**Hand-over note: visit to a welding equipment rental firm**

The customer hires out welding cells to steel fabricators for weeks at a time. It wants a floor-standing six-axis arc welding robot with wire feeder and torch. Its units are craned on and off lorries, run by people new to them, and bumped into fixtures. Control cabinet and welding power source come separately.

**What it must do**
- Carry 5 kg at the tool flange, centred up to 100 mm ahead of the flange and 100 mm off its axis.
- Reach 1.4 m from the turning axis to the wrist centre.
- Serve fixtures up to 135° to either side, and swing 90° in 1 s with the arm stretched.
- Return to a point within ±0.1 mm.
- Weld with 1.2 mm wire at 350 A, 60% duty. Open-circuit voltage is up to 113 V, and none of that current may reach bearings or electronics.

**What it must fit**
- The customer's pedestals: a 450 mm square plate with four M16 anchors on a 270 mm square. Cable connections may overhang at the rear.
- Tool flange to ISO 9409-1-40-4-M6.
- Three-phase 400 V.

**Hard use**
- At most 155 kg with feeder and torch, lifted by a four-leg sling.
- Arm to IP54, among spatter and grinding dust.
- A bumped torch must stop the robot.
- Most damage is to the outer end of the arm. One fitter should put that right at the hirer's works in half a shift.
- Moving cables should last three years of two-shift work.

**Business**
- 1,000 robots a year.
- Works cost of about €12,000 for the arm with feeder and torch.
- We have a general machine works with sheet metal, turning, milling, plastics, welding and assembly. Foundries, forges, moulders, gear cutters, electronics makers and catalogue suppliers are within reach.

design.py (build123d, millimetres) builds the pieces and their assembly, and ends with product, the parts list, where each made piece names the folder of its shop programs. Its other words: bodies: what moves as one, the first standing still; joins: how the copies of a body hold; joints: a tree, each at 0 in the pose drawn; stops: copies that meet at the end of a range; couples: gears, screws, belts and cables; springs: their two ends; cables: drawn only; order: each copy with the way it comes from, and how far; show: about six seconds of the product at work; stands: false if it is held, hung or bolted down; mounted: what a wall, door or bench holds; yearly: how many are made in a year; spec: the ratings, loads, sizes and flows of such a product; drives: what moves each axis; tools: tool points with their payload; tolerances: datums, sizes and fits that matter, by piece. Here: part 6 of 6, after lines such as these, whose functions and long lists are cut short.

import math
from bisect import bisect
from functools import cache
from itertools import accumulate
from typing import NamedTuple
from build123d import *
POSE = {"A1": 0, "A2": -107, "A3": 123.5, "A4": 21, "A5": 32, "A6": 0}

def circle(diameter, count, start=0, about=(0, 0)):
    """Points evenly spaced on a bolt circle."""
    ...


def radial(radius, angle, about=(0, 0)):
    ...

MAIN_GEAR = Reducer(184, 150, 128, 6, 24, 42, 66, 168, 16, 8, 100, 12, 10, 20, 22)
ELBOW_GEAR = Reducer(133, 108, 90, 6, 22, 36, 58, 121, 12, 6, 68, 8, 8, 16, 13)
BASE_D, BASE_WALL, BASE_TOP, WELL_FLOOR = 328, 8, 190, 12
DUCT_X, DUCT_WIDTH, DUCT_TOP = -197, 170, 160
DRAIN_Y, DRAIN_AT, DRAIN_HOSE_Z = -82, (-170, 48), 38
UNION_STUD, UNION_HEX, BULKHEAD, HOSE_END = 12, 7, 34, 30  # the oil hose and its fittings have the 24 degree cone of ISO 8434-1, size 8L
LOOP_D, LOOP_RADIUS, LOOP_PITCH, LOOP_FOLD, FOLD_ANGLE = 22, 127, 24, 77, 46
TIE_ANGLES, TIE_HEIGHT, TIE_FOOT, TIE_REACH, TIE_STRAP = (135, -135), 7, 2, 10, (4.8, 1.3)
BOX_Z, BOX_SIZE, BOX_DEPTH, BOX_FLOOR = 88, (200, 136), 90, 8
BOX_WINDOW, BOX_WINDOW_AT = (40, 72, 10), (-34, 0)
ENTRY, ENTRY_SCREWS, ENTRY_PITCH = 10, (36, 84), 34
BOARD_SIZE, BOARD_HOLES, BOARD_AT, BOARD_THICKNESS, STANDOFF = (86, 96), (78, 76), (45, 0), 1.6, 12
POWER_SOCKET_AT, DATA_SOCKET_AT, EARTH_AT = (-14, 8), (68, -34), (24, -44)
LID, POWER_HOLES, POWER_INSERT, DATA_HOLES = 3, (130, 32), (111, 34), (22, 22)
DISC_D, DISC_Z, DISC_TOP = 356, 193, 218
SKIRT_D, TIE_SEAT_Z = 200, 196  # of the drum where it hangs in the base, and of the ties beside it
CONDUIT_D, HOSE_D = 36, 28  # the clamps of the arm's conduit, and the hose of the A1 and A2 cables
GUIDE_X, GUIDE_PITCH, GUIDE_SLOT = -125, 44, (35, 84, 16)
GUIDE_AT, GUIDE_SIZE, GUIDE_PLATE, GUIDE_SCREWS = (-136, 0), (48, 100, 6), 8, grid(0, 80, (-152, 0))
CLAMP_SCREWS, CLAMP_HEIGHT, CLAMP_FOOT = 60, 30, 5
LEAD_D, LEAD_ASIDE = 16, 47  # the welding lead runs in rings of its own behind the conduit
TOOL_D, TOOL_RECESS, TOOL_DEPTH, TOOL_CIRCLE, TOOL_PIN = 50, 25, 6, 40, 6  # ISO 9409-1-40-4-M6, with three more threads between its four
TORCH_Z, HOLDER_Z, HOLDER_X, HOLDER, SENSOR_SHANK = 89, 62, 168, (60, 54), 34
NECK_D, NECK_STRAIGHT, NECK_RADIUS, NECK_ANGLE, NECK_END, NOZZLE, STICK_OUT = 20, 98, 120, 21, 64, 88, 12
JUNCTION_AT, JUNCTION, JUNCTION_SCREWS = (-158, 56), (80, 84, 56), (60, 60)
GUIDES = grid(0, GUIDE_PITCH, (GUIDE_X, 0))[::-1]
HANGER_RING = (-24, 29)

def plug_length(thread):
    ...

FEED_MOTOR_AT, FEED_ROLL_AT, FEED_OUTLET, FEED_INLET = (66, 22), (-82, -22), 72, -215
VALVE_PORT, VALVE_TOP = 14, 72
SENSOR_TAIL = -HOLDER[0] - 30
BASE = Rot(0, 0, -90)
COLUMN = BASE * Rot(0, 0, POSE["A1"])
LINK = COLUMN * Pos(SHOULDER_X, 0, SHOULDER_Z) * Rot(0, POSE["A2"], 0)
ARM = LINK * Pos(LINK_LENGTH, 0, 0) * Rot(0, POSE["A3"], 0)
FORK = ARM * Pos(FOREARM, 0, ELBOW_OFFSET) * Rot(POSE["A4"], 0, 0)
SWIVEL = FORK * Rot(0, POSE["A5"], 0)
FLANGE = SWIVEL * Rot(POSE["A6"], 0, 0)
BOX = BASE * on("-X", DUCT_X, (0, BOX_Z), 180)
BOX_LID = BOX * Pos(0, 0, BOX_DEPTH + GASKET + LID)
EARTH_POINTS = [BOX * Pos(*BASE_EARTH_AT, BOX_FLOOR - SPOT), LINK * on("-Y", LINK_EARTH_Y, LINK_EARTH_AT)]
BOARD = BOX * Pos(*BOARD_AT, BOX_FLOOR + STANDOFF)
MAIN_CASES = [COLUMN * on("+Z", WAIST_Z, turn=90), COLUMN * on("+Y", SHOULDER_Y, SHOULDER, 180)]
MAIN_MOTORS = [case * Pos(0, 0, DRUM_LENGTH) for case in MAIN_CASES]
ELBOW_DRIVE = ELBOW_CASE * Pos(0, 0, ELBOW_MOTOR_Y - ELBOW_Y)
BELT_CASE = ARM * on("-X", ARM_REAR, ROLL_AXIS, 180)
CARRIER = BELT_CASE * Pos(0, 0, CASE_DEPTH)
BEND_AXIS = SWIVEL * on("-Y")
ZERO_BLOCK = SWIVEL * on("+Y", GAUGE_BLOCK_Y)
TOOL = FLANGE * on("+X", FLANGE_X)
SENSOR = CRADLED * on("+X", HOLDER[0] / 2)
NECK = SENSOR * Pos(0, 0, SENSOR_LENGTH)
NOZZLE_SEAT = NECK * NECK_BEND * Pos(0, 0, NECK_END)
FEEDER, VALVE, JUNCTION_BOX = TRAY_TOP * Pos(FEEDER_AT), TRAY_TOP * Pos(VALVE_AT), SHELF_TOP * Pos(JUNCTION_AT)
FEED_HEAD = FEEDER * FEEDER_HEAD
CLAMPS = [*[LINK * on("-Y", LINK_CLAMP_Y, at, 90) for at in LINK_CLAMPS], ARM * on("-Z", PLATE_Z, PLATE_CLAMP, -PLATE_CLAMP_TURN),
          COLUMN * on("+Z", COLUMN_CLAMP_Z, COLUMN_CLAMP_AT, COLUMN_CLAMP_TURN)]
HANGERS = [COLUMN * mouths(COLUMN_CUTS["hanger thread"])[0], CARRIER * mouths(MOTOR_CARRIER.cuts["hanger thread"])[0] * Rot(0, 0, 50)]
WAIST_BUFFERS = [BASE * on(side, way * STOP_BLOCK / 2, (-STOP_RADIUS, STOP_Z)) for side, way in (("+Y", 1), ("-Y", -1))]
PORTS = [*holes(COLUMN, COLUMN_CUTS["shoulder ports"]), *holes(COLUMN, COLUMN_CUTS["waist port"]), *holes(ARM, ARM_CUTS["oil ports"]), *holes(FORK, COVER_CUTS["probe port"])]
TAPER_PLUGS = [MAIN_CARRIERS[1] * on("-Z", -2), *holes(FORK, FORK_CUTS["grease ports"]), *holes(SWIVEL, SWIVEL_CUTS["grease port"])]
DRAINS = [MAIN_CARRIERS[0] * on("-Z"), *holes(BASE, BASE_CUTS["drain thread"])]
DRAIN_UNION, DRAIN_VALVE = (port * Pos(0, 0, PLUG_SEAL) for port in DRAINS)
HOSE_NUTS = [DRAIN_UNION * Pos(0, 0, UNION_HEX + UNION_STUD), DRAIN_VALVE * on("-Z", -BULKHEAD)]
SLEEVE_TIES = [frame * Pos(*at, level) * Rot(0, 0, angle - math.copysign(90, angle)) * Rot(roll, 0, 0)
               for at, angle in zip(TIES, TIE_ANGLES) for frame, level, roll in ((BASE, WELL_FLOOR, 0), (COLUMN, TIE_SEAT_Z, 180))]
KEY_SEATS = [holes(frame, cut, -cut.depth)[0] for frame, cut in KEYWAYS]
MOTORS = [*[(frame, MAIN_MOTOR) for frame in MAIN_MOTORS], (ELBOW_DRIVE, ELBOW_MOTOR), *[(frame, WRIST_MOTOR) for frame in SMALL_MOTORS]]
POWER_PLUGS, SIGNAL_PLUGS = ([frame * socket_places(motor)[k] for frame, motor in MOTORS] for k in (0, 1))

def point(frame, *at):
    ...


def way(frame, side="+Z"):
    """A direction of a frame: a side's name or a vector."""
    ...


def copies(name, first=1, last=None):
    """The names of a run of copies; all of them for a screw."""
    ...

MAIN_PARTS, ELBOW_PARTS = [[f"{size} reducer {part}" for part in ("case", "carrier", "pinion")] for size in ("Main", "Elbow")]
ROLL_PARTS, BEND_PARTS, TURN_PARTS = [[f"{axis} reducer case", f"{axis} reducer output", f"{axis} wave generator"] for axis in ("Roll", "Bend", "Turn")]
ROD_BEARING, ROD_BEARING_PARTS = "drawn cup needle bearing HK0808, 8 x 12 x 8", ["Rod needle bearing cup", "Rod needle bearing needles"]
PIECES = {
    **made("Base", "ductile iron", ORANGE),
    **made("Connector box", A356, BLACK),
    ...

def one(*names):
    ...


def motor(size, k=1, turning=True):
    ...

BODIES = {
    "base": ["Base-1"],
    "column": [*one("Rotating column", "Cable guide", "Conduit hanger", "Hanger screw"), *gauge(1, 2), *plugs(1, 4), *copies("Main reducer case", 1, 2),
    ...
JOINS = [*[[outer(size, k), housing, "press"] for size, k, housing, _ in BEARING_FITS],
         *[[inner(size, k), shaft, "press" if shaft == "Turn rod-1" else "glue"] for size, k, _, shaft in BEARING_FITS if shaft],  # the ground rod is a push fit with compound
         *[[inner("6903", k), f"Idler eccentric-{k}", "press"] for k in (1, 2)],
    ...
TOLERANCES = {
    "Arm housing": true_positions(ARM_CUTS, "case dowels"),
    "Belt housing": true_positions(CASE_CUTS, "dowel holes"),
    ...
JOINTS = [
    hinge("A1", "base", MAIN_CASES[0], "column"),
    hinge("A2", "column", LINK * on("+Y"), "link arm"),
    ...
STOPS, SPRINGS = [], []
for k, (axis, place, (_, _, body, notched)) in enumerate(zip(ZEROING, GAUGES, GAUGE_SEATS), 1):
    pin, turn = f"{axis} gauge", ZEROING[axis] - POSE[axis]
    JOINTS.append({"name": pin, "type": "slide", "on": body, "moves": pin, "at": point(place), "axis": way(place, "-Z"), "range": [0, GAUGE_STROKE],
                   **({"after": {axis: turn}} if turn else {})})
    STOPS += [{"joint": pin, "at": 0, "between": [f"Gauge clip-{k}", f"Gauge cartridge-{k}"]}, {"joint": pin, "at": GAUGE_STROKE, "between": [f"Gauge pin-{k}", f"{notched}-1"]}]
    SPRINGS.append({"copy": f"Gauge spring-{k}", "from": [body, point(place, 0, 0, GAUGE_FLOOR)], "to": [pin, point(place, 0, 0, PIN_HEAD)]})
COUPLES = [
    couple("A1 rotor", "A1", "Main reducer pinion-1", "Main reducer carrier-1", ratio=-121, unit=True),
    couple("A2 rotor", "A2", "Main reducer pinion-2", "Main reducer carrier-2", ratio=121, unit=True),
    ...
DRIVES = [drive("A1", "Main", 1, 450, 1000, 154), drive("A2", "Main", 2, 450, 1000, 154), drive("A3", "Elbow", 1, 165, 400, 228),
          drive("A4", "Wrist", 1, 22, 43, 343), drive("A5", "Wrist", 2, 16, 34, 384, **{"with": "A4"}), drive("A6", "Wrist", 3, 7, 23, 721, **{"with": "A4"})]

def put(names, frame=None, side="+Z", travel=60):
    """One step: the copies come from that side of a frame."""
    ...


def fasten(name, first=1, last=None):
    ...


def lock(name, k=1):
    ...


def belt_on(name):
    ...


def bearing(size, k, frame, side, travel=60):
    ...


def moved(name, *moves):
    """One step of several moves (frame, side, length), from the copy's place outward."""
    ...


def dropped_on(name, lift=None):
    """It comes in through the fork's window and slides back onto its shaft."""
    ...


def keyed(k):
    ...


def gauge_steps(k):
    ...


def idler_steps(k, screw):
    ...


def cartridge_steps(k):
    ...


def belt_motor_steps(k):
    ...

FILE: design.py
def plug_steps(k):
    return [put(f"Plug sealing ring-{k}", PORTS[k - 1]), put(f"Oil plug-{k}", PORTS[k - 1])]


def hanger_steps(k):
    return [put(f"Conduit hanger-{k}", HANGERS[k - 1]), fasten("Hanger screw", k, k)]


def tie_steps(k):
    return [put([f"Twin sleeve tie-{k}", f"Sleeve tie-{k}"], SLEEVE_TIES[k - 1], travel=200), put([f"Sleeve tie screw-{j}" for j in (k, k + 2)], SLEEVE_TIES[k - 1], travel=200)]


def main_reducer_steps(k):
    case = MAIN_CASES[k - 1]
    return [put(f"Main reducer O-ring-{k}", case, "-Z"), put([f"{part}-{k}" for part in MAIN_PARTS[:2]], case, "-Z", 90), fasten("Main case screw", 16 * k - 15, 16 * k)]


def geared_motor_steps(size, k, place, *washers):
    """The pinion is bolted to the motor's shaft on the bench, and goes in with it on two long guide studs, which keep it centred all the way."""
    name = f"{size.lower()} motor {k}"
    return [{"group": name, "steps": [put(motor(size, k)), *[put(copy, place, "-Z") for copy in (f"{size} reducer pinion-{k}", *washers)], fasten(f"{size} draw bolt", k, k)]},
            put(f"@{name}", place, travel=250), fasten(f"{size} motor screw", 4 * k - 3, 4 * k)]


def main_motor_steps(k):
    return [put(f"Main motor O-ring-{k}", MAIN_MOTORS[k - 1], travel=200), *geared_motor_steps("Main", k, MAIN_MOTORS[k - 1])]

# Flat joints without a gasket (cheek, wrist flange, belt housing with its plate and lid, connector box, service cover) are closed with liquid sealant.
# The wrist is built, greased and set on the bench, with its A4 reducer and its three shafts. It goes on and comes off shut, on its sixteen captive screws.
# The A4 gauge is screwed in after the wrist and taken out before it is drawn: its pin stands in the way of the root housing's flange.
# A blank key fills the turn rod's keyway while that passes the rod seal.
WRIST_ORDER = [
    put("Wrist root housing-1"), put(one(*ROLL_PARTS), ARM, "+X"), fasten("Roll case screw"),
    {"group": "roll tube", "steps": [put("Roll tube-1"), put("Needle bearing-1", ARM, "-X"), put("Tube needle bearing-1", ARM, "+X", 140)]},
    put("@roll tube", ARM, "-X"), fasten("Wrist root screw"), put("Wrist flange-1", ARM, "+X"), fasten("Roll output screw"), put("Fork dowel-1", ARM, "+X"),
    {"group": "fork", "steps": [
        put("Wrist fork-1"), put(copies("Dowel", 3, 4), FORK, "+Y"), put(copies("Taper plug", 2, 3), FORK, "-Z"), *gauge_steps(5), put("Seat shim-1", FORK, "-X", 130),
        bearing("688", 1, FORK, "-X", 130), put("Bearing lock ring-1", FORK, "-X", 130), bearing("6801", 1, FORK, "-X"), put("Bearing spacer-1", FORK, "-X"),
        {"group": "bend tube", "steps": [put("Bend tube-1"), put(one(*ROD_BEARING_PARTS), FORK, "-X"), put("Bend tube tail-1", FORK, "-X")]},
        {"group": "tube bevel", "steps": [put("Tube bevel gear-1"), put("Rod seal-1", FORK, "+X")]},
        put("@bend tube", FORK, "-X", 80), dropped_on("Tube collar-1"), dropped_on("@tube bevel"), put("Turn rod-1", FORK, "-X", 600),
        dropped_on("Rod collar-1"), dropped_on("Parallel key-5", KEY_SEATS[4]), dropped_on("Shaft bevel gear-3"), lock("Bevel set screw", 3)]},
    put("@fork", ARM, "+X", 500), fasten("Fork screw"), *cartridge_steps(1), *cartridge_steps(2),
    {"group": "swivel", "steps": [
        put("Swivel housing-1"), bearing("6901", 1, SWIVEL, "+Y", 80), bearing("6901", 2, SWIVEL, "-Y"), bearing("6806", 1, SWIVEL, "-Y"),
        put("Pulley sleeve-1", SWIVEL, "-Y"), put("Sleeve shim-1", SWIVEL, "+Y", 80), put("Tube bevel gear-2", SWIVEL, "+Y", 80), bearing("688", 2, SWIVEL, "-Y"),
        {"group": "turn reducer", "steps": [put(one(*TURN_PARTS)), put("Shaft shim-3", SWIVEL, "-X"), keyed(6), put("Shaft bevel gear-4", SWIVEL, "-X"), lock("Bevel set screw", 4)]},
        put("@turn reducer", SWIVEL, "+X", 80), fasten("Turn case screw"),
        {"group": "bend reducer", "steps": [put("Bend shaft-1"), keyed(7), put(one(*BEND_PARTS), SWIVEL, "+Y"), lock("Wave generator set screw")]},
        put("@bend reducer", SWIVEL, "+Y", 110), fasten("Bend case screw"), put("Taper plug-4", SWIVEL, "-X"),
        put("Gauge block-1", ZERO_BLOCK), fasten("Gauge block screw"), *gauge_steps(6)]},
    put("@swivel", FORK, "+Y", 120), put("Wrist cheek-1", FORK, "+Y"), fasten("Cheek screw"), fasten("Bend output screw"),
    belt_on("Turn belt-1"), *idler_steps(2, "Turn idler screw"), put("Bend pulley-1", BEND_AXIS), put("Bend pulley washer-1", BEND_AXIS), fasten("Bend pulley screw"),
    belt_on("Bend belt-1"), put("Idler spacer-1", FORK, "-Y"), *idler_steps(1, "Bend idler screw"),
    put("Cover gasket-1", FORK, "-Y"), put("Wrist cover-1", FORK, "-Y"), fasten("Wrist cover screw"), *plug_steps(7),
    {"group": "tool flange", "steps": [put("Tool flange-1"), put("Flange pin-1", TOOL)]}, put("@tool flange", TOOL), fasten("Tool flange screw"),
]
ORDER = [
    put("Base-1"), *[put(f"Waist buffer-{k}", place) for k, place in enumerate(WAIST_BUFFERS, 1)], put("Carrier dowel-1", BASE),
    put("Plug sealing ring-9", DRAIN_VALVE), put("Drain valve-1", DRAIN_VALVE), moved("Hose nut-2", (BASE, "+Y", 30), (BASE, "+X", 55), (BASE, "+Z", 170)), *tie_steps(1),
    {"group": "column", "steps": [
        put("Rotating column-1"), put("Cable guide-1", COLUMN, travel=220), fasten("Cable guide screw"), *gauge_steps(1), *gauge_steps(2),
        *plug_steps(1), *plug_steps(2), *plug_steps(3), *plug_steps(4), *main_reducer_steps(1), put("Plug sealing ring-8", DRAINS[0]), put("Drain union-1", DRAINS[0]),
        *main_reducer_steps(2), put("Taper plug-1", TAPER_PLUGS[0]), *hanger_steps(1), put("Conduit clamp-2", COLUMN), fasten("Column clamp screw"), *tie_steps(2)]},
    put("@column", BASE, travel=120), fasten("Waist carrier screw"), put("Hose nut-1", DRAIN_UNION, travel=140),
    put("Service cover-1", BASE, "+X"), fasten("Service cover screw"), *main_motor_steps(1), *main_motor_steps(2),
    {"group": "link arm", "steps": [
        put("Link arm-1"), put(one("Stop buffer", "Elbow buffer"), LINK, "-Z"), put(["Stop buffer-2", "Elbow buffer-2"], LINK, "+Z"),
        put(copies("Carrier dowel", 2, 3), LINK, "+Y"), *gauge_steps(3), put(copies("Link clamp", 1, 2), LINK, "-Y"), fasten("Link clamp screw"),
        put("Bonding washer-2", LINK, "-Y"), fasten("Link earth screw")]},
    put("@link arm", LINK, "-Y", 150), put(copies("Shoulder washer", 1, MAIN_GEAR.out_screws), LINK, "-Y"), fasten("Shoulder carrier screw"),
    {"group": "arm", "steps": [
        put("Arm housing-1"), put("Elbow shaft seal-1", ARM, "-Y", 90), put("Elbow reducer O-ring-1", ARM, "-Y"), put(one(*ELBOW_PARTS[:2]), ARM, "-Y", 90),
        fasten("Elbow case screw"), *plug_steps(5), *plug_steps(6),
        bearing("6804", 1, ARM, "-X"), put(copies("Dowel", 1, 2), ARM, "-X"), put("Belt housing-1", ARM, "-X"), fasten("Belt housing screw")]},
    put("@arm", ARM, "+Y", 150), put(copies("Elbow washer", 1, ELBOW_GEAR.out_screws), LINK, "-Y"), fasten("Elbow carrier screw"),
    put(one("Shoulder cover", "Elbow cover"), LINK, "-Y"), fasten("Hub cover screw"), *geared_motor_steps("Elbow", 1, ELBOW_DRIVE, "Draw bolt seal-1"),
    {"group": "wrist", "steps": WRIST_ORDER}, put("@wrist", ARM, "+X", 500), moved("Key way plug-1", (FORK, "+X", 16), (FORK, "-Z", 40)), *gauge_steps(4),
    put("Roll tube pulley-1", ARM, "-X"), fasten("Hub clamp screw", 1, 1), belt_on("Motor belt-1"),
    put("Bend tube pulley-1", ARM, "-X"), fasten("Hub clamp screw", 2, 2), belt_on("Motor belt-2"), put("Rod coupling-1", ARM, "-X"), fasten("Hub clamp screw", 3, 3),
    put(one("Motor plate dowel", "Motor plate diamond pin"), CARRIER), put("Motor plate-1", CARRIER), fasten("Motor plate screw"), *hanger_steps(2), *belt_motor_steps(1), *belt_motor_steps(2),
    put("Motor spacer-1", CARRIER, travel=130), put(motor("Wrist", 3), CARRIER, travel=130), fasten("Spacer screw"), fasten("Hub clamp screw", 4, 4),
    put([*copies("Spacer plug", 1, 2), "Motor plate plug-1"], CARRIER, "+X", 25), put("Belt lid-1", BELT_CASE, "+X", 25), fasten("Belt lid screw"),
    put("Connector box-1", BOX), fasten("Box screw"), put("Bonding washer-1", BOX, travel=90), fasten("Base earth screw"),
    put("Cable entry gland-1", BOX, travel=90), fasten("Cable entry screw"), put(copies("Standoff", 1, 4), BOX, travel=90), put("Resolver board-1", BOX, travel=90), fasten("Board screw"),
    {"group": "connector lid", "steps": [
        put("Connector lid-1"), put(one("Motor connector", "Data connector"), BOX), fasten("Motor connector screw"), fasten("Data connector screw"),
        put([*copies("Motor connector nut", 1, 4), *copies("Data connector nut", 1, 4)], BOX, "-Z"), fasten("Earth stud"),
        put("Earth lock washer-1", BOX), put("Earth nut-1", BOX)]},
    put("Lid gasket-1", BOX), put("@connector lid", BOX), fasten("Box lid screw"),
    *[put(f"Large {kind} plug-{k}", place, travel=14) for kind, places in (("motor", POWER_PLUGS), ("signal", SIGNAL_PLUGS)) for k, place in enumerate(places[:3], 1)],
    put([*copies("Small motor plug", 1, 3), *copies("Small signal plug", 1, 3)], CARRIER),
    {"group": "conduit plate", "steps": [put("Conduit plate-1"), put("Conduit clamp-1", ARM, "-Z"), fasten("Plate clamp screw"), put(copies("Clamp nut", 1, 2), ARM)]},
    put("@conduit plate", ARM), fasten("Conduit plate screw"),
    {"group": "feeder", "steps": [
        put("Feeder tray-1"), put("Rear shelf-1", ARM, "-Z"), fasten("Shelf screw"), put(copies("Tray nut", 1, 2), ARM, "-Z"),
        put(one("Gas valve", "Junction box", "Feeder stand"), ARM), fasten("Valve screw"), fasten("Feeder screw"), fasten("Junction box screw"),
        put([*copies("Valve nut", 1, 2), *copies("Tray nut", 3, 6)], ARM, "-Z")]},
    put("@feeder", ARM), fasten("Tray screw"), put("Feeder insulator-1", FEED_HEAD), put("Feeder frame-1", FEED_HEAD),
    put(copies("Insulating bush", 1, 3), FEED_HEAD), put(copies("Bush washer", 1, 3), FEED_HEAD), fasten("Feeder head screw"),
    put(copies("Gear head bush", 1, 4), FEED_HEAD, "-Y"), put(copies("Gear head washer", 1, 4), FEED_HEAD, "-Y"), put("Gear head insulator-1", FEED_HEAD, "+Y"),
    put(one("Feeder gearbox", "Feeder drive sleeve"), FEED_HEAD, "+Y"), fasten("Feeder gear screw"), put("Feeder motor-1", FEED_HEAD, "+X"), fasten("Feeder motor screw"),
    put("Feeder inlet sleeve-1", FEED_HEAD, "-X", 90), put("Feeder outlet sleeve-1", FEED_HEAD, "+X"), put("Feeder hood-1", FEED_HEAD, "-Y", 100), fasten("Feeder hood screw"),
    put("Torch stalk-1", TOOL), fasten("Stalk screw"), put("Torch hub-1", TOOL), fasten("Torch hub screw"), lock("Torch hub set screw"),
    put(copies("Torch dowel", 1, 2), FLANGE), put("Insulating block-1", FLANGE), fasten("Block screw"), put(copies("Torch dowel", 3, 4), FLANGE),
    put("Torch holder-1", FLANGE), fasten("Holder screw"), put("Torch dowel-5", FLANGE), put(one("Shock sensor", "Sensor boot"), FLANGE),
    put("Holder cap-1", FLANGE), fasten("Holder cap screw"), put("Cable strap-1", FLANGE), fasten("Strap screw"), {"put": ["Strap tie-1"], "in_place": "tied"},
    put(one("Torch nut", "Torch neck"), NECK), {"put": ["Torch insulator-1"], "along": "Torch neck-1"},
    *[put(name, NOZZLE_SEAT, travel=110) for name in ("Nozzle insulator-1", "Contact tip-1", "Gas nozzle-1")],
]

FRAMES = {"base": BASE, "column": COLUMN, "link arm": LINK, "arm": ARM, "fork": FORK, "swivel": SWIVEL, "flange": FLANGE}


def via(body, *points, frame=None):
    return [(body, Vector(point(frame or FRAMES[body], *at))) for at in points]


def headings(route):
    legs = [b - a for (_, a), (_, b) in zip(route, route[1:])]
    return [(a / a.length ** 2 + b / b.length ** 2).normalized() for a, b in zip([legs[0], *legs], [*legs, legs[-1]])]


def strand(route, slot):
    """One cable's way in a bundle: beside the route, without twisting round it."""
    across, stations = Vector(1, 0, 0), []
    for (body, at), heading in zip(route[::-1], headings(route)[::-1]):
        across = (across - heading * across.dot(heading)).normalized()
        stations.insert(0, (body, at + across * slot[0] + heading.cross(across) * slot[1]))
    return stations


def cable(d, finish, *runs):
    route = [station for run in runs for station in run]
    return {"d": d, "finish": finish, "through": [[body, [round(v, 2) for v in at], [round(v, 3) for v in heading]] for (body, at), heading in zip(route, headings(route))]}


def waist_loop(side, radius):
    """From its tie on the base's floor, through the fold that rolls half as far as A1 turns, to its tie under the column."""
    high = TIE_SEAT_Z - TIE_HEIGHT - LOOP_D / 2
    low, tied = high - 2 * LOOP_FOLD, TIE_ANGLES[0]
    fold = [(FOLD_ANGLE - math.degrees(along / radius), high - LOOP_FOLD + up) for along, up in circle(2 * LOOP_FOLD, 12, -90)[:7]]
    run = [tied + 2, tied - 10, tied - 35, FOLD_ANGLE + 18]
    stations = [*zip(run, (*[WELL_FLOOR + TIE_HEIGHT + LOOP_D / 2] * 2, low, low)), *fold, *((angle, high) for angle in run[::-1])]
    points = [(*radial(radius, side * angle), z) for angle, z in stations]
    return [*via("base", *points[:7]), *via("column", *points[7:])]


def through_gland(side):
    """The upper or the lower hole of the cable entry."""
    return via("base", *[(x, -BOX_WINDOW_AT[0], BOX_Z + side * ENTRY_PITCH / 2) for x in (DUCT_X - BOX_FLOOR - ENTRY, DUCT_X)])


def plugged(body, frame, thread):
    return via(body, (0, 0, plug_length(thread) + 14), (0, 0, plug_length(thread)), frame=frame)


def clamped(body, clamp, aside=0):
    return via(body, (aside, 12, CLAMP_HEIGHT), (aside, -12, CLAMP_HEIGHT), frame=clamp)


# A1 with A2, A3 with A4 and A5 with A6 share a sleeve in the base. From the cable guide on, the first two run in a hose and the rest in the arm's conduit.
LOOPS = [waist_loop(-1, LOOP_RADIUS), *[waist_loop(1, LOOP_RADIUS + way * LOOP_PITCH / 2) for way in (-1, 1)]]
LEAD_INS = [via("base", (-158, 19, 70), (-134, -26, 56)), via("base", (-146, 31, 80)), via("base", (-146, 46, 75))]
CONDUIT_FOOT, HOSE_FOOT = (via("column", (*at, DISC_TOP + 2), (*at, DISC_TOP + GUIDE_PLATE + 4)) for at in GUIDES)
HOSE_RAMP, COLUMN_HOSE = via("column", (-119, -40, 187)), [*HOSE_FOOT, *via("column", (GUIDE_X, -20, 256))]
# From its hanger the conduit runs back to a clamp that the link arm never reaches, and from there in a free loop outside the hub to the link's first clamp
TRUNK = [*CONDUIT_FOOT, *via("column", (-121, 37, 264), (-102, 82, 278), (-55, 128, 266), (25, 146, 260), (105, 142, 256), (168, 98, 256), (192, 26, 256), (192, 6, 256)),
         *via("column", (184, -33, 253), (161, -69, 248), (130, -99, 247)), *clamped("column", CLAMPS[3]), *via("column", (74, -213, 251), (74, -276, 279), (83, -308, 338)),
         *via("link arm", (22, -303, 66), (52, -270, 11), (97, -236, -28)), *clamped("link arm", CLAMPS[0]), *clamped("link arm", CLAMPS[1])]
SLEEVE_WAY = [*via("link arm", (420, -226, 10), (436, -222, 100), (410, -185, 194), (378, -90, 231)),
              *via("arm", (-78, 10, -292), (-90, 80, -225), (-99, 110, -138), (-106, 110, -50), (-120, 103, 8)),
              *via("arm", (*HANGER_RING, 1), (*HANGER_RING, 21), frame=HANGERS[1]), *via("arm", (-235, 78, 38))]
# A1 to A6: where the power cable and the resolver cable lie in their bundle, the power cable's diameter, and the way on to the motor
POWER_SLOTS, RESOLVER_SLOTS = [*circle(10.1, 2), *circle(12.1, 4)], [*circle(13.2, 2, 90), *circle(20.9, 4, 45)]
BRANCHES = [(10, [(-114, -8, 290), (-62, 74, 345)]), (10, [(-128, 6, 290), (-72, 104, 322), (20, 125, 335), (84, 128, 372)]),
            (8.5, [(-96, 92, -84), (-68, 62, -66), (-32, 60, -62)]), (8.5, [(-300, 64, 16), (-342, 46, -45)]),
            (8.5, [(-305, 56, 18), (-350, 0, -45)]), (8.5, [(-320, 62, 36), (-392, 18, 26)])]
RESOLVER_PORTS, DATA_PORT = tuple((-31 + 11 * (k // 3), 23 * (k % 3 - 1)) for k in range(6)), (36, 0)
MODULE_PITCH = 14.7  # of the motor connector


def arch(port, gland):
    """Half a circle from a socket of the resolver board over to the cable's place in the gland."""
    up, (foot, start) = Vector(way(BOARD)), (Vector(point(BOARD, *port, z)) for z in (BOARD_THICKNESS, 11))
    end = gland + up * up.dot(start - gland)
    return [("base", at) for at in (foot, start, (start + end + up * (end - start).length) / 2, end)]


def motor_cables(axis):
    """Power with brake from the axis's module of the motor connector, and resolver with winding sensor from the resolver board."""
    (power, branch), port = BRANCHES[axis], RESOLVER_PORTS[axis]
    body, route, gland = ("column", HOSE_RAMP + COLUMN_HOSE, through_gland(-1)) if axis < 2 else ("arm", TRUNK + SLEEVE_WAY, through_gland(1))
    pin, well = (POWER_SOCKET_AT[0] + MODULE_PITCH * (axis - 2.5), POWER_SOCKET_AT[1]), LEAD_INS[axis // 2] + LOOPS[axis // 2]
    runs = [strand(gland, slots[axis]) + strand(well, slots[axis % 2]) + strand(route, slots[axis])[:len(route) - 5 * (axis == 2)]
            for slots in (POWER_SLOTS, RESOLVER_SLOTS)]
    starts = [via("base", (*pin, -16), (*pin, -19), frame=BOX_LID), arch(port, runs[1][0][1])]
    ends = [plugged(body, places[axis], socket) for places, socket in zip((POWER_PLUGS, SIGNAL_PLUGS), MOTORS[axis][1].sockets)]
    return [cable(d, "black rubber", start, run, via(body, *[(x + 8 * k, y, z - 10 * k) for x, y, z in branch]), end)
            for k, (d, start, run, end) in enumerate(zip((power, 6.5), starts, runs, ends))]


def on_feeder(*points):
    return via("arm", *points, frame=FEED_HEAD)


def on_valve(*points):
    return via("arm", *points, frame=VALVE)


def on_junction(*points):
    return via("arm", *points, frame=JUNCTION_BOX)


def under_lid(at, depth):
    return via("base", (*at, -depth), (*at, -depth - 6), frame=BOX_LID)


# The dress pack hangs outside the robot and goes on over the floor to the power source, which is left out
BOW = [*via("link arm", (495, -270, -6)), *via("arm", (70, -256, 37), (150, -240, 72), (225, -200, 70), (252, -140, 55)), clamped("arm", CLAMPS[2])[0]]
LEAD_WAY = [*via("base", (-540, -300, 8), (-330, -420, 8), (-120, -380, 30), (-10, -290, 190)), *via("column", (60, -250, 380)), *via("link arm", (90, -228, 22)),
            *clamped("link arm", CLAMPS[0], LEAD_ASIDE), *clamped("link arm", CLAMPS[1], LEAD_ASIDE), *via("link arm", (442, -274, 22)), *BOW,
            clamped("arm", CLAMPS[2])[1], *via("arm", (170, -66, 56), (112, -92, 84), (88, -84, 161)), *on_feeder((61, -48, -14), (61, -17, 0))]
HOSE_WAY = [*via("base", (-540, -340, 7), (-300, -460, 7), (0, -380, 10), (120, -280, 70)), *via("column", (153, -250, 215), (202, -250, 335)),
            *via("link arm", (17, -250, -43), (165, -256, -38), (290, -256, -10), (366, -256, 45), (408, -246, 116), (392, -198, 208), (358, -90, 249)),
            *via("arm", (-72, 22, -316), (-88, 102, -240), (-102, 136, -142), (-112, 136, -50), (-128, 134, 40))]
TORCH_WAY = [*on_feeder((FEED_OUTLET, 0, 0), (FEED_OUTLET + 12, 0, 0)),  # it bows out sideways, with the length that A5 needs at the end of its travel
             *via("arm", (152, 1, 250), (262, 76, 270), (390, 140, 286), (516, 127, 259), (598, 50, 190)),
             *via("flange", (0, 0, SENSOR_TAIL - 62), (0, 0, SENSOR_TAIL - 22), (0, 0, SENSOR_TAIL), frame=SENSOR)]
SENSOR_WAY = [*on_junction((JUNCTION[0] / 2, -20, 24), (52, -20, 24)), *via("arm", (32, 34, 132), (116, 0, 141), (186, -12, 196)),
              *via("arm", (262, 22, 252), (340, 78, 286), (440, 112, 292), (540, 122, 266), (622, 84, 178)), *via("fork", (76, 54, 70)),
              *via("flange", (40, 0, -HOLDER[0] - 16), (20, 0, -HOLDER[0] - 5), frame=SENSOR)]
DRAIN_WAY = [*via("base", (0, 0, HOSE_END), (0, 0, HOSE_END + 14), frame=HOSE_NUTS[0]),
             *via("base", (-10, 0, 48), (-35, 0, DRAIN_HOSE_Z), (-60, 0, DRAIN_HOSE_Z), (-104, 4, DRAIN_HOSE_Z), (-140, 14, 42), (-160, 6, 46)),
             *via("base", (0, 0, HOSE_END + 4), (0, 0, HOSE_END), frame=HOSE_NUTS[1])]
WIRE_WAY = [*on_feeder((FEED_INLET, 0, 0), (FEED_INLET - 14, 0, 0)), *via("arm", (-300, -12, 200), (-419, 20, 191), (-508, 80, 141), (-551, 140, 63), (-555, 160, -21), (-528, 115, -88)),
            *via("column", (-478, 0, 996), (-393, -150, 940), (-310, -215, 830), (-300, -252, 660)), *via("base", (-330, -270, 350), (-400, -270, 70), (-540, -260, 5))]

# Electrics. The controller and the welding power source stand in cabinets of their own. The controller's cables end at the base's connector box;
# those of the power source run outside the robot to the feeder.
# Rails: 560 V DC link (3 x 400 V, 7 kVA, fused at 25 A) - six servo inverters, A1 and A2 16 A peak, A3 8 A, A4 to A6 4 A - motor connector, 16 A a contact
#        24 V 4 A, brake output - all six brakes (0.3 to 0.8 A each) - motor connector
#        24 V 0.5 A, electronics - data connector - resolver board, which makes its own 12 V, 5 V and 3.3 V
#        42 V 2 A for the feed motor and 24 V 0.5 A for valve and shock sensor, from the power source - feeder lead - junction box
#        welding current, 350 A at 60% duty - welding lead of 70 mm2 - feeder outlet - torch cable; it returns through the work.
#        Feeder insulator, insulating bushes and insulating block part it from the robot, and the nozzle insulator from the gas nozzle.
#        The gear head's insulator, bushes and drive sleeve part it from the feed motor and its wiring.
# Each motor and its brake: one screened cable (U, V, W and earth of 1.5 mm2 for A1 and A2, 0.75 mm2 for the rest; brake pair) from its module of the
# motor connector to its keyed power plug.
# Each resolver and winding sensor: one screened cable (four pairs) from its port on the resolver board to its keyed signal plug; the board answers by RS-485.
# The inverters limit each motor's current, and trip on its winding sensor. The board has a 500 mA fuse of its own.
# Feed motor, gas valve and shock sensor: one two-core lead each from the junction box.
# Earth: leads from the stud to the connector's frame, the base and the link arm; column and arm through their motors' earth cores.
# The stop buttons are on pendant and cabinet, in one chain with the shock sensor's break contact: it cuts the inverters and the brake rail, so the brakes shut.
CABLES = [
    *[each for axis in range(6) for each in motor_cables(axis)],
    cable(5, "grey rubber", under_lid(DATA_SOCKET_AT, 12), via("base", (*DATA_PORT, 12), (*DATA_PORT, BOARD_THICKNESS), frame=BOARD)),
    cable(3, "green plastic", under_lid(EARTH_AT, LID + 4), via("base", (31, -24, -34), frame=BOX_LID), under_lid((38, 0), 16)[::-1]),
    cable(3, "green plastic", under_lid(EARTH_AT, LID + 4), via("base", (0, -2, 30), (0, 0, 6), frame=EARTH_POINTS[0])),
    cable(3, "green plastic", under_lid(EARTH_AT, LID + 4), via("base", (4, -24, -40), (-30, 12, -56), frame=BOX_LID), through_gland(1), LEAD_INS[1], LOOPS[1], TRUNK[:-2],
          via("link arm", (-28, -18, 20), (-5, 0, 3), frame=EARTH_POINTS[1])),
    cable(LEAD_D, "black rubber", LEAD_WAY),
    cable(6, "grey rubber", strand(HOSE_WAY, (3.1, 0)), via("arm", (-108, 116, 118)), on_valve((-85, 4, VALVE_PORT + 8), (-54, 0, VALVE_PORT), (-44, 0, VALVE_PORT))),
    cable(6, "black rubber", strand(HOSE_WAY, (-3.1, 0)), on_junction((-30, 70, 10), (-72, 34, 26), (-54, 0, 26), (-JUNCTION[0] / 2, 0, 26))),  # feeder lead
    cable(5, "grey rubber", on_junction((JUNCTION[0] / 2, 28, 30), (52, 28, 30)), on_feeder((-95, 104, -70), (-30, 100, -52), (-18, 70, -26), (-18, 66, -10))),
    cable(4, "red plastic", on_junction((JUNCTION[0] / 2, 10, 36), (52, 10, 36)), on_valve((-30, 0, 40), (-17, 0, 40))),
    cable(5, "black rubber", SENSOR_WAY),
    cable(12, "black rubber", on_valve((44, 0, VALVE_PORT), (54, 0, VALVE_PORT)), via("arm", (122, 30, 120), (110, -20, 150)), on_feeder((61, 0, -30), (61, 0, -17))),
    cable(14, "nickel", on_valve((44, 0, VALVE_PORT), (54, 0, VALVE_PORT))),  # its ferrule
    cable(24, "#3a3633 plastic", TORCH_WAY),
    cable(32, "#3f5f7e plastic", TORCH_WAY[:3]),  # its boot
    cable(27, "black rubber", TORCH_WAY[-4:-2]),  # its spatter sleeve
    cable(20, "black rubber", SENSOR_WAY[5:7]),  # the sensor lead's coupling
    cable(10, "#2448a0 plastic", WIRE_WAY),  # wire liner; the cell's spool and its post are left out, so it runs on to the floor
    cable(22, "#3c4254 plastic", WIRE_WAY[9:12]),  # its coupling
    cable(20, "#8a7355 plastic", WIRE_WAY[:4]),  # its bend guard
    *[cable(CONDUIT_D - 2, "black plastic", run) for run in (TRUNK, BOW, SLEEVE_WAY[-3:])],  # corrugated conduit, drawn smooth
    cable(HOSE_D, "black plastic", COLUMN_HOSE),
    *[cable(LOOP_D, "black plastic", loop) for loop in LOOPS],
    cable(8, "black rubber", DRAIN_WAY),  # A1 drain hose
    cable(40, "black rubber", SLEEVE_WAY[:-2]),  # spatter sleeve round the elbow loop
]

# Two seams, one at each side of the robot: A1 to A6 and the seconds of each move
WELD = [((-80, 5, 16, -60, -58, 32), 1.2), ((-80, 20, 28, -64, -63, 35), 0.5), ((-54, 21, 27, -35, -61, 11), 1), ((-10, 5, 0, 0, 0, 0), 0.7),
        ((32, 29, 0, 37, 13, -47), 0.7), ((65, 35, -21, -21, 12, 0), 0.8), ((98, 29, 0, -79, 13, 47), 0.8), ((0, 0, 0, 0, 0, 0), 1)]

product = {
    "name": "Six-axis arc welding robot",
    "yearly": 1000,
    "pieces": PIECES,
    "bodies": BODIES,
    "joins": JOINS,
    "tolerances": TOLERANCES,
    "joints": JOINTS,
    "stops": STOPS,
    "springs": SPRINGS,
    "couples": COUPLES,
    "drives": DRIVES,
    "tools": [{"on": "Tool flange-1", "at": point(TOOL), "payload_kg": 5}],
    "cables": CABLES,
    "order": ORDER,
    "show": [{"move": dict(zip(POSE, angles)), "seconds": seconds} for angles, seconds in WELD],
    "stands": False,
    "mounted": ["Base-1"],
    # 127 kg of robot, and an estimated 10.5 kg of feeder with hood, tray and torch
    "spec": {"grams": 137500, "volts": 400, "ip": 54, "mates": [["Tool flange-1", f"PCD {TOOL_CIRCLE}"]],
             "flows": [{"of": "argon", "bar": 0.2, "in": point(SENSOR, 0, 0, SENSOR_TAIL + 2), "out": point(NOZZLE_SEAT, 5, 0, NOZZLE - 3), "bore": 2}]},
}
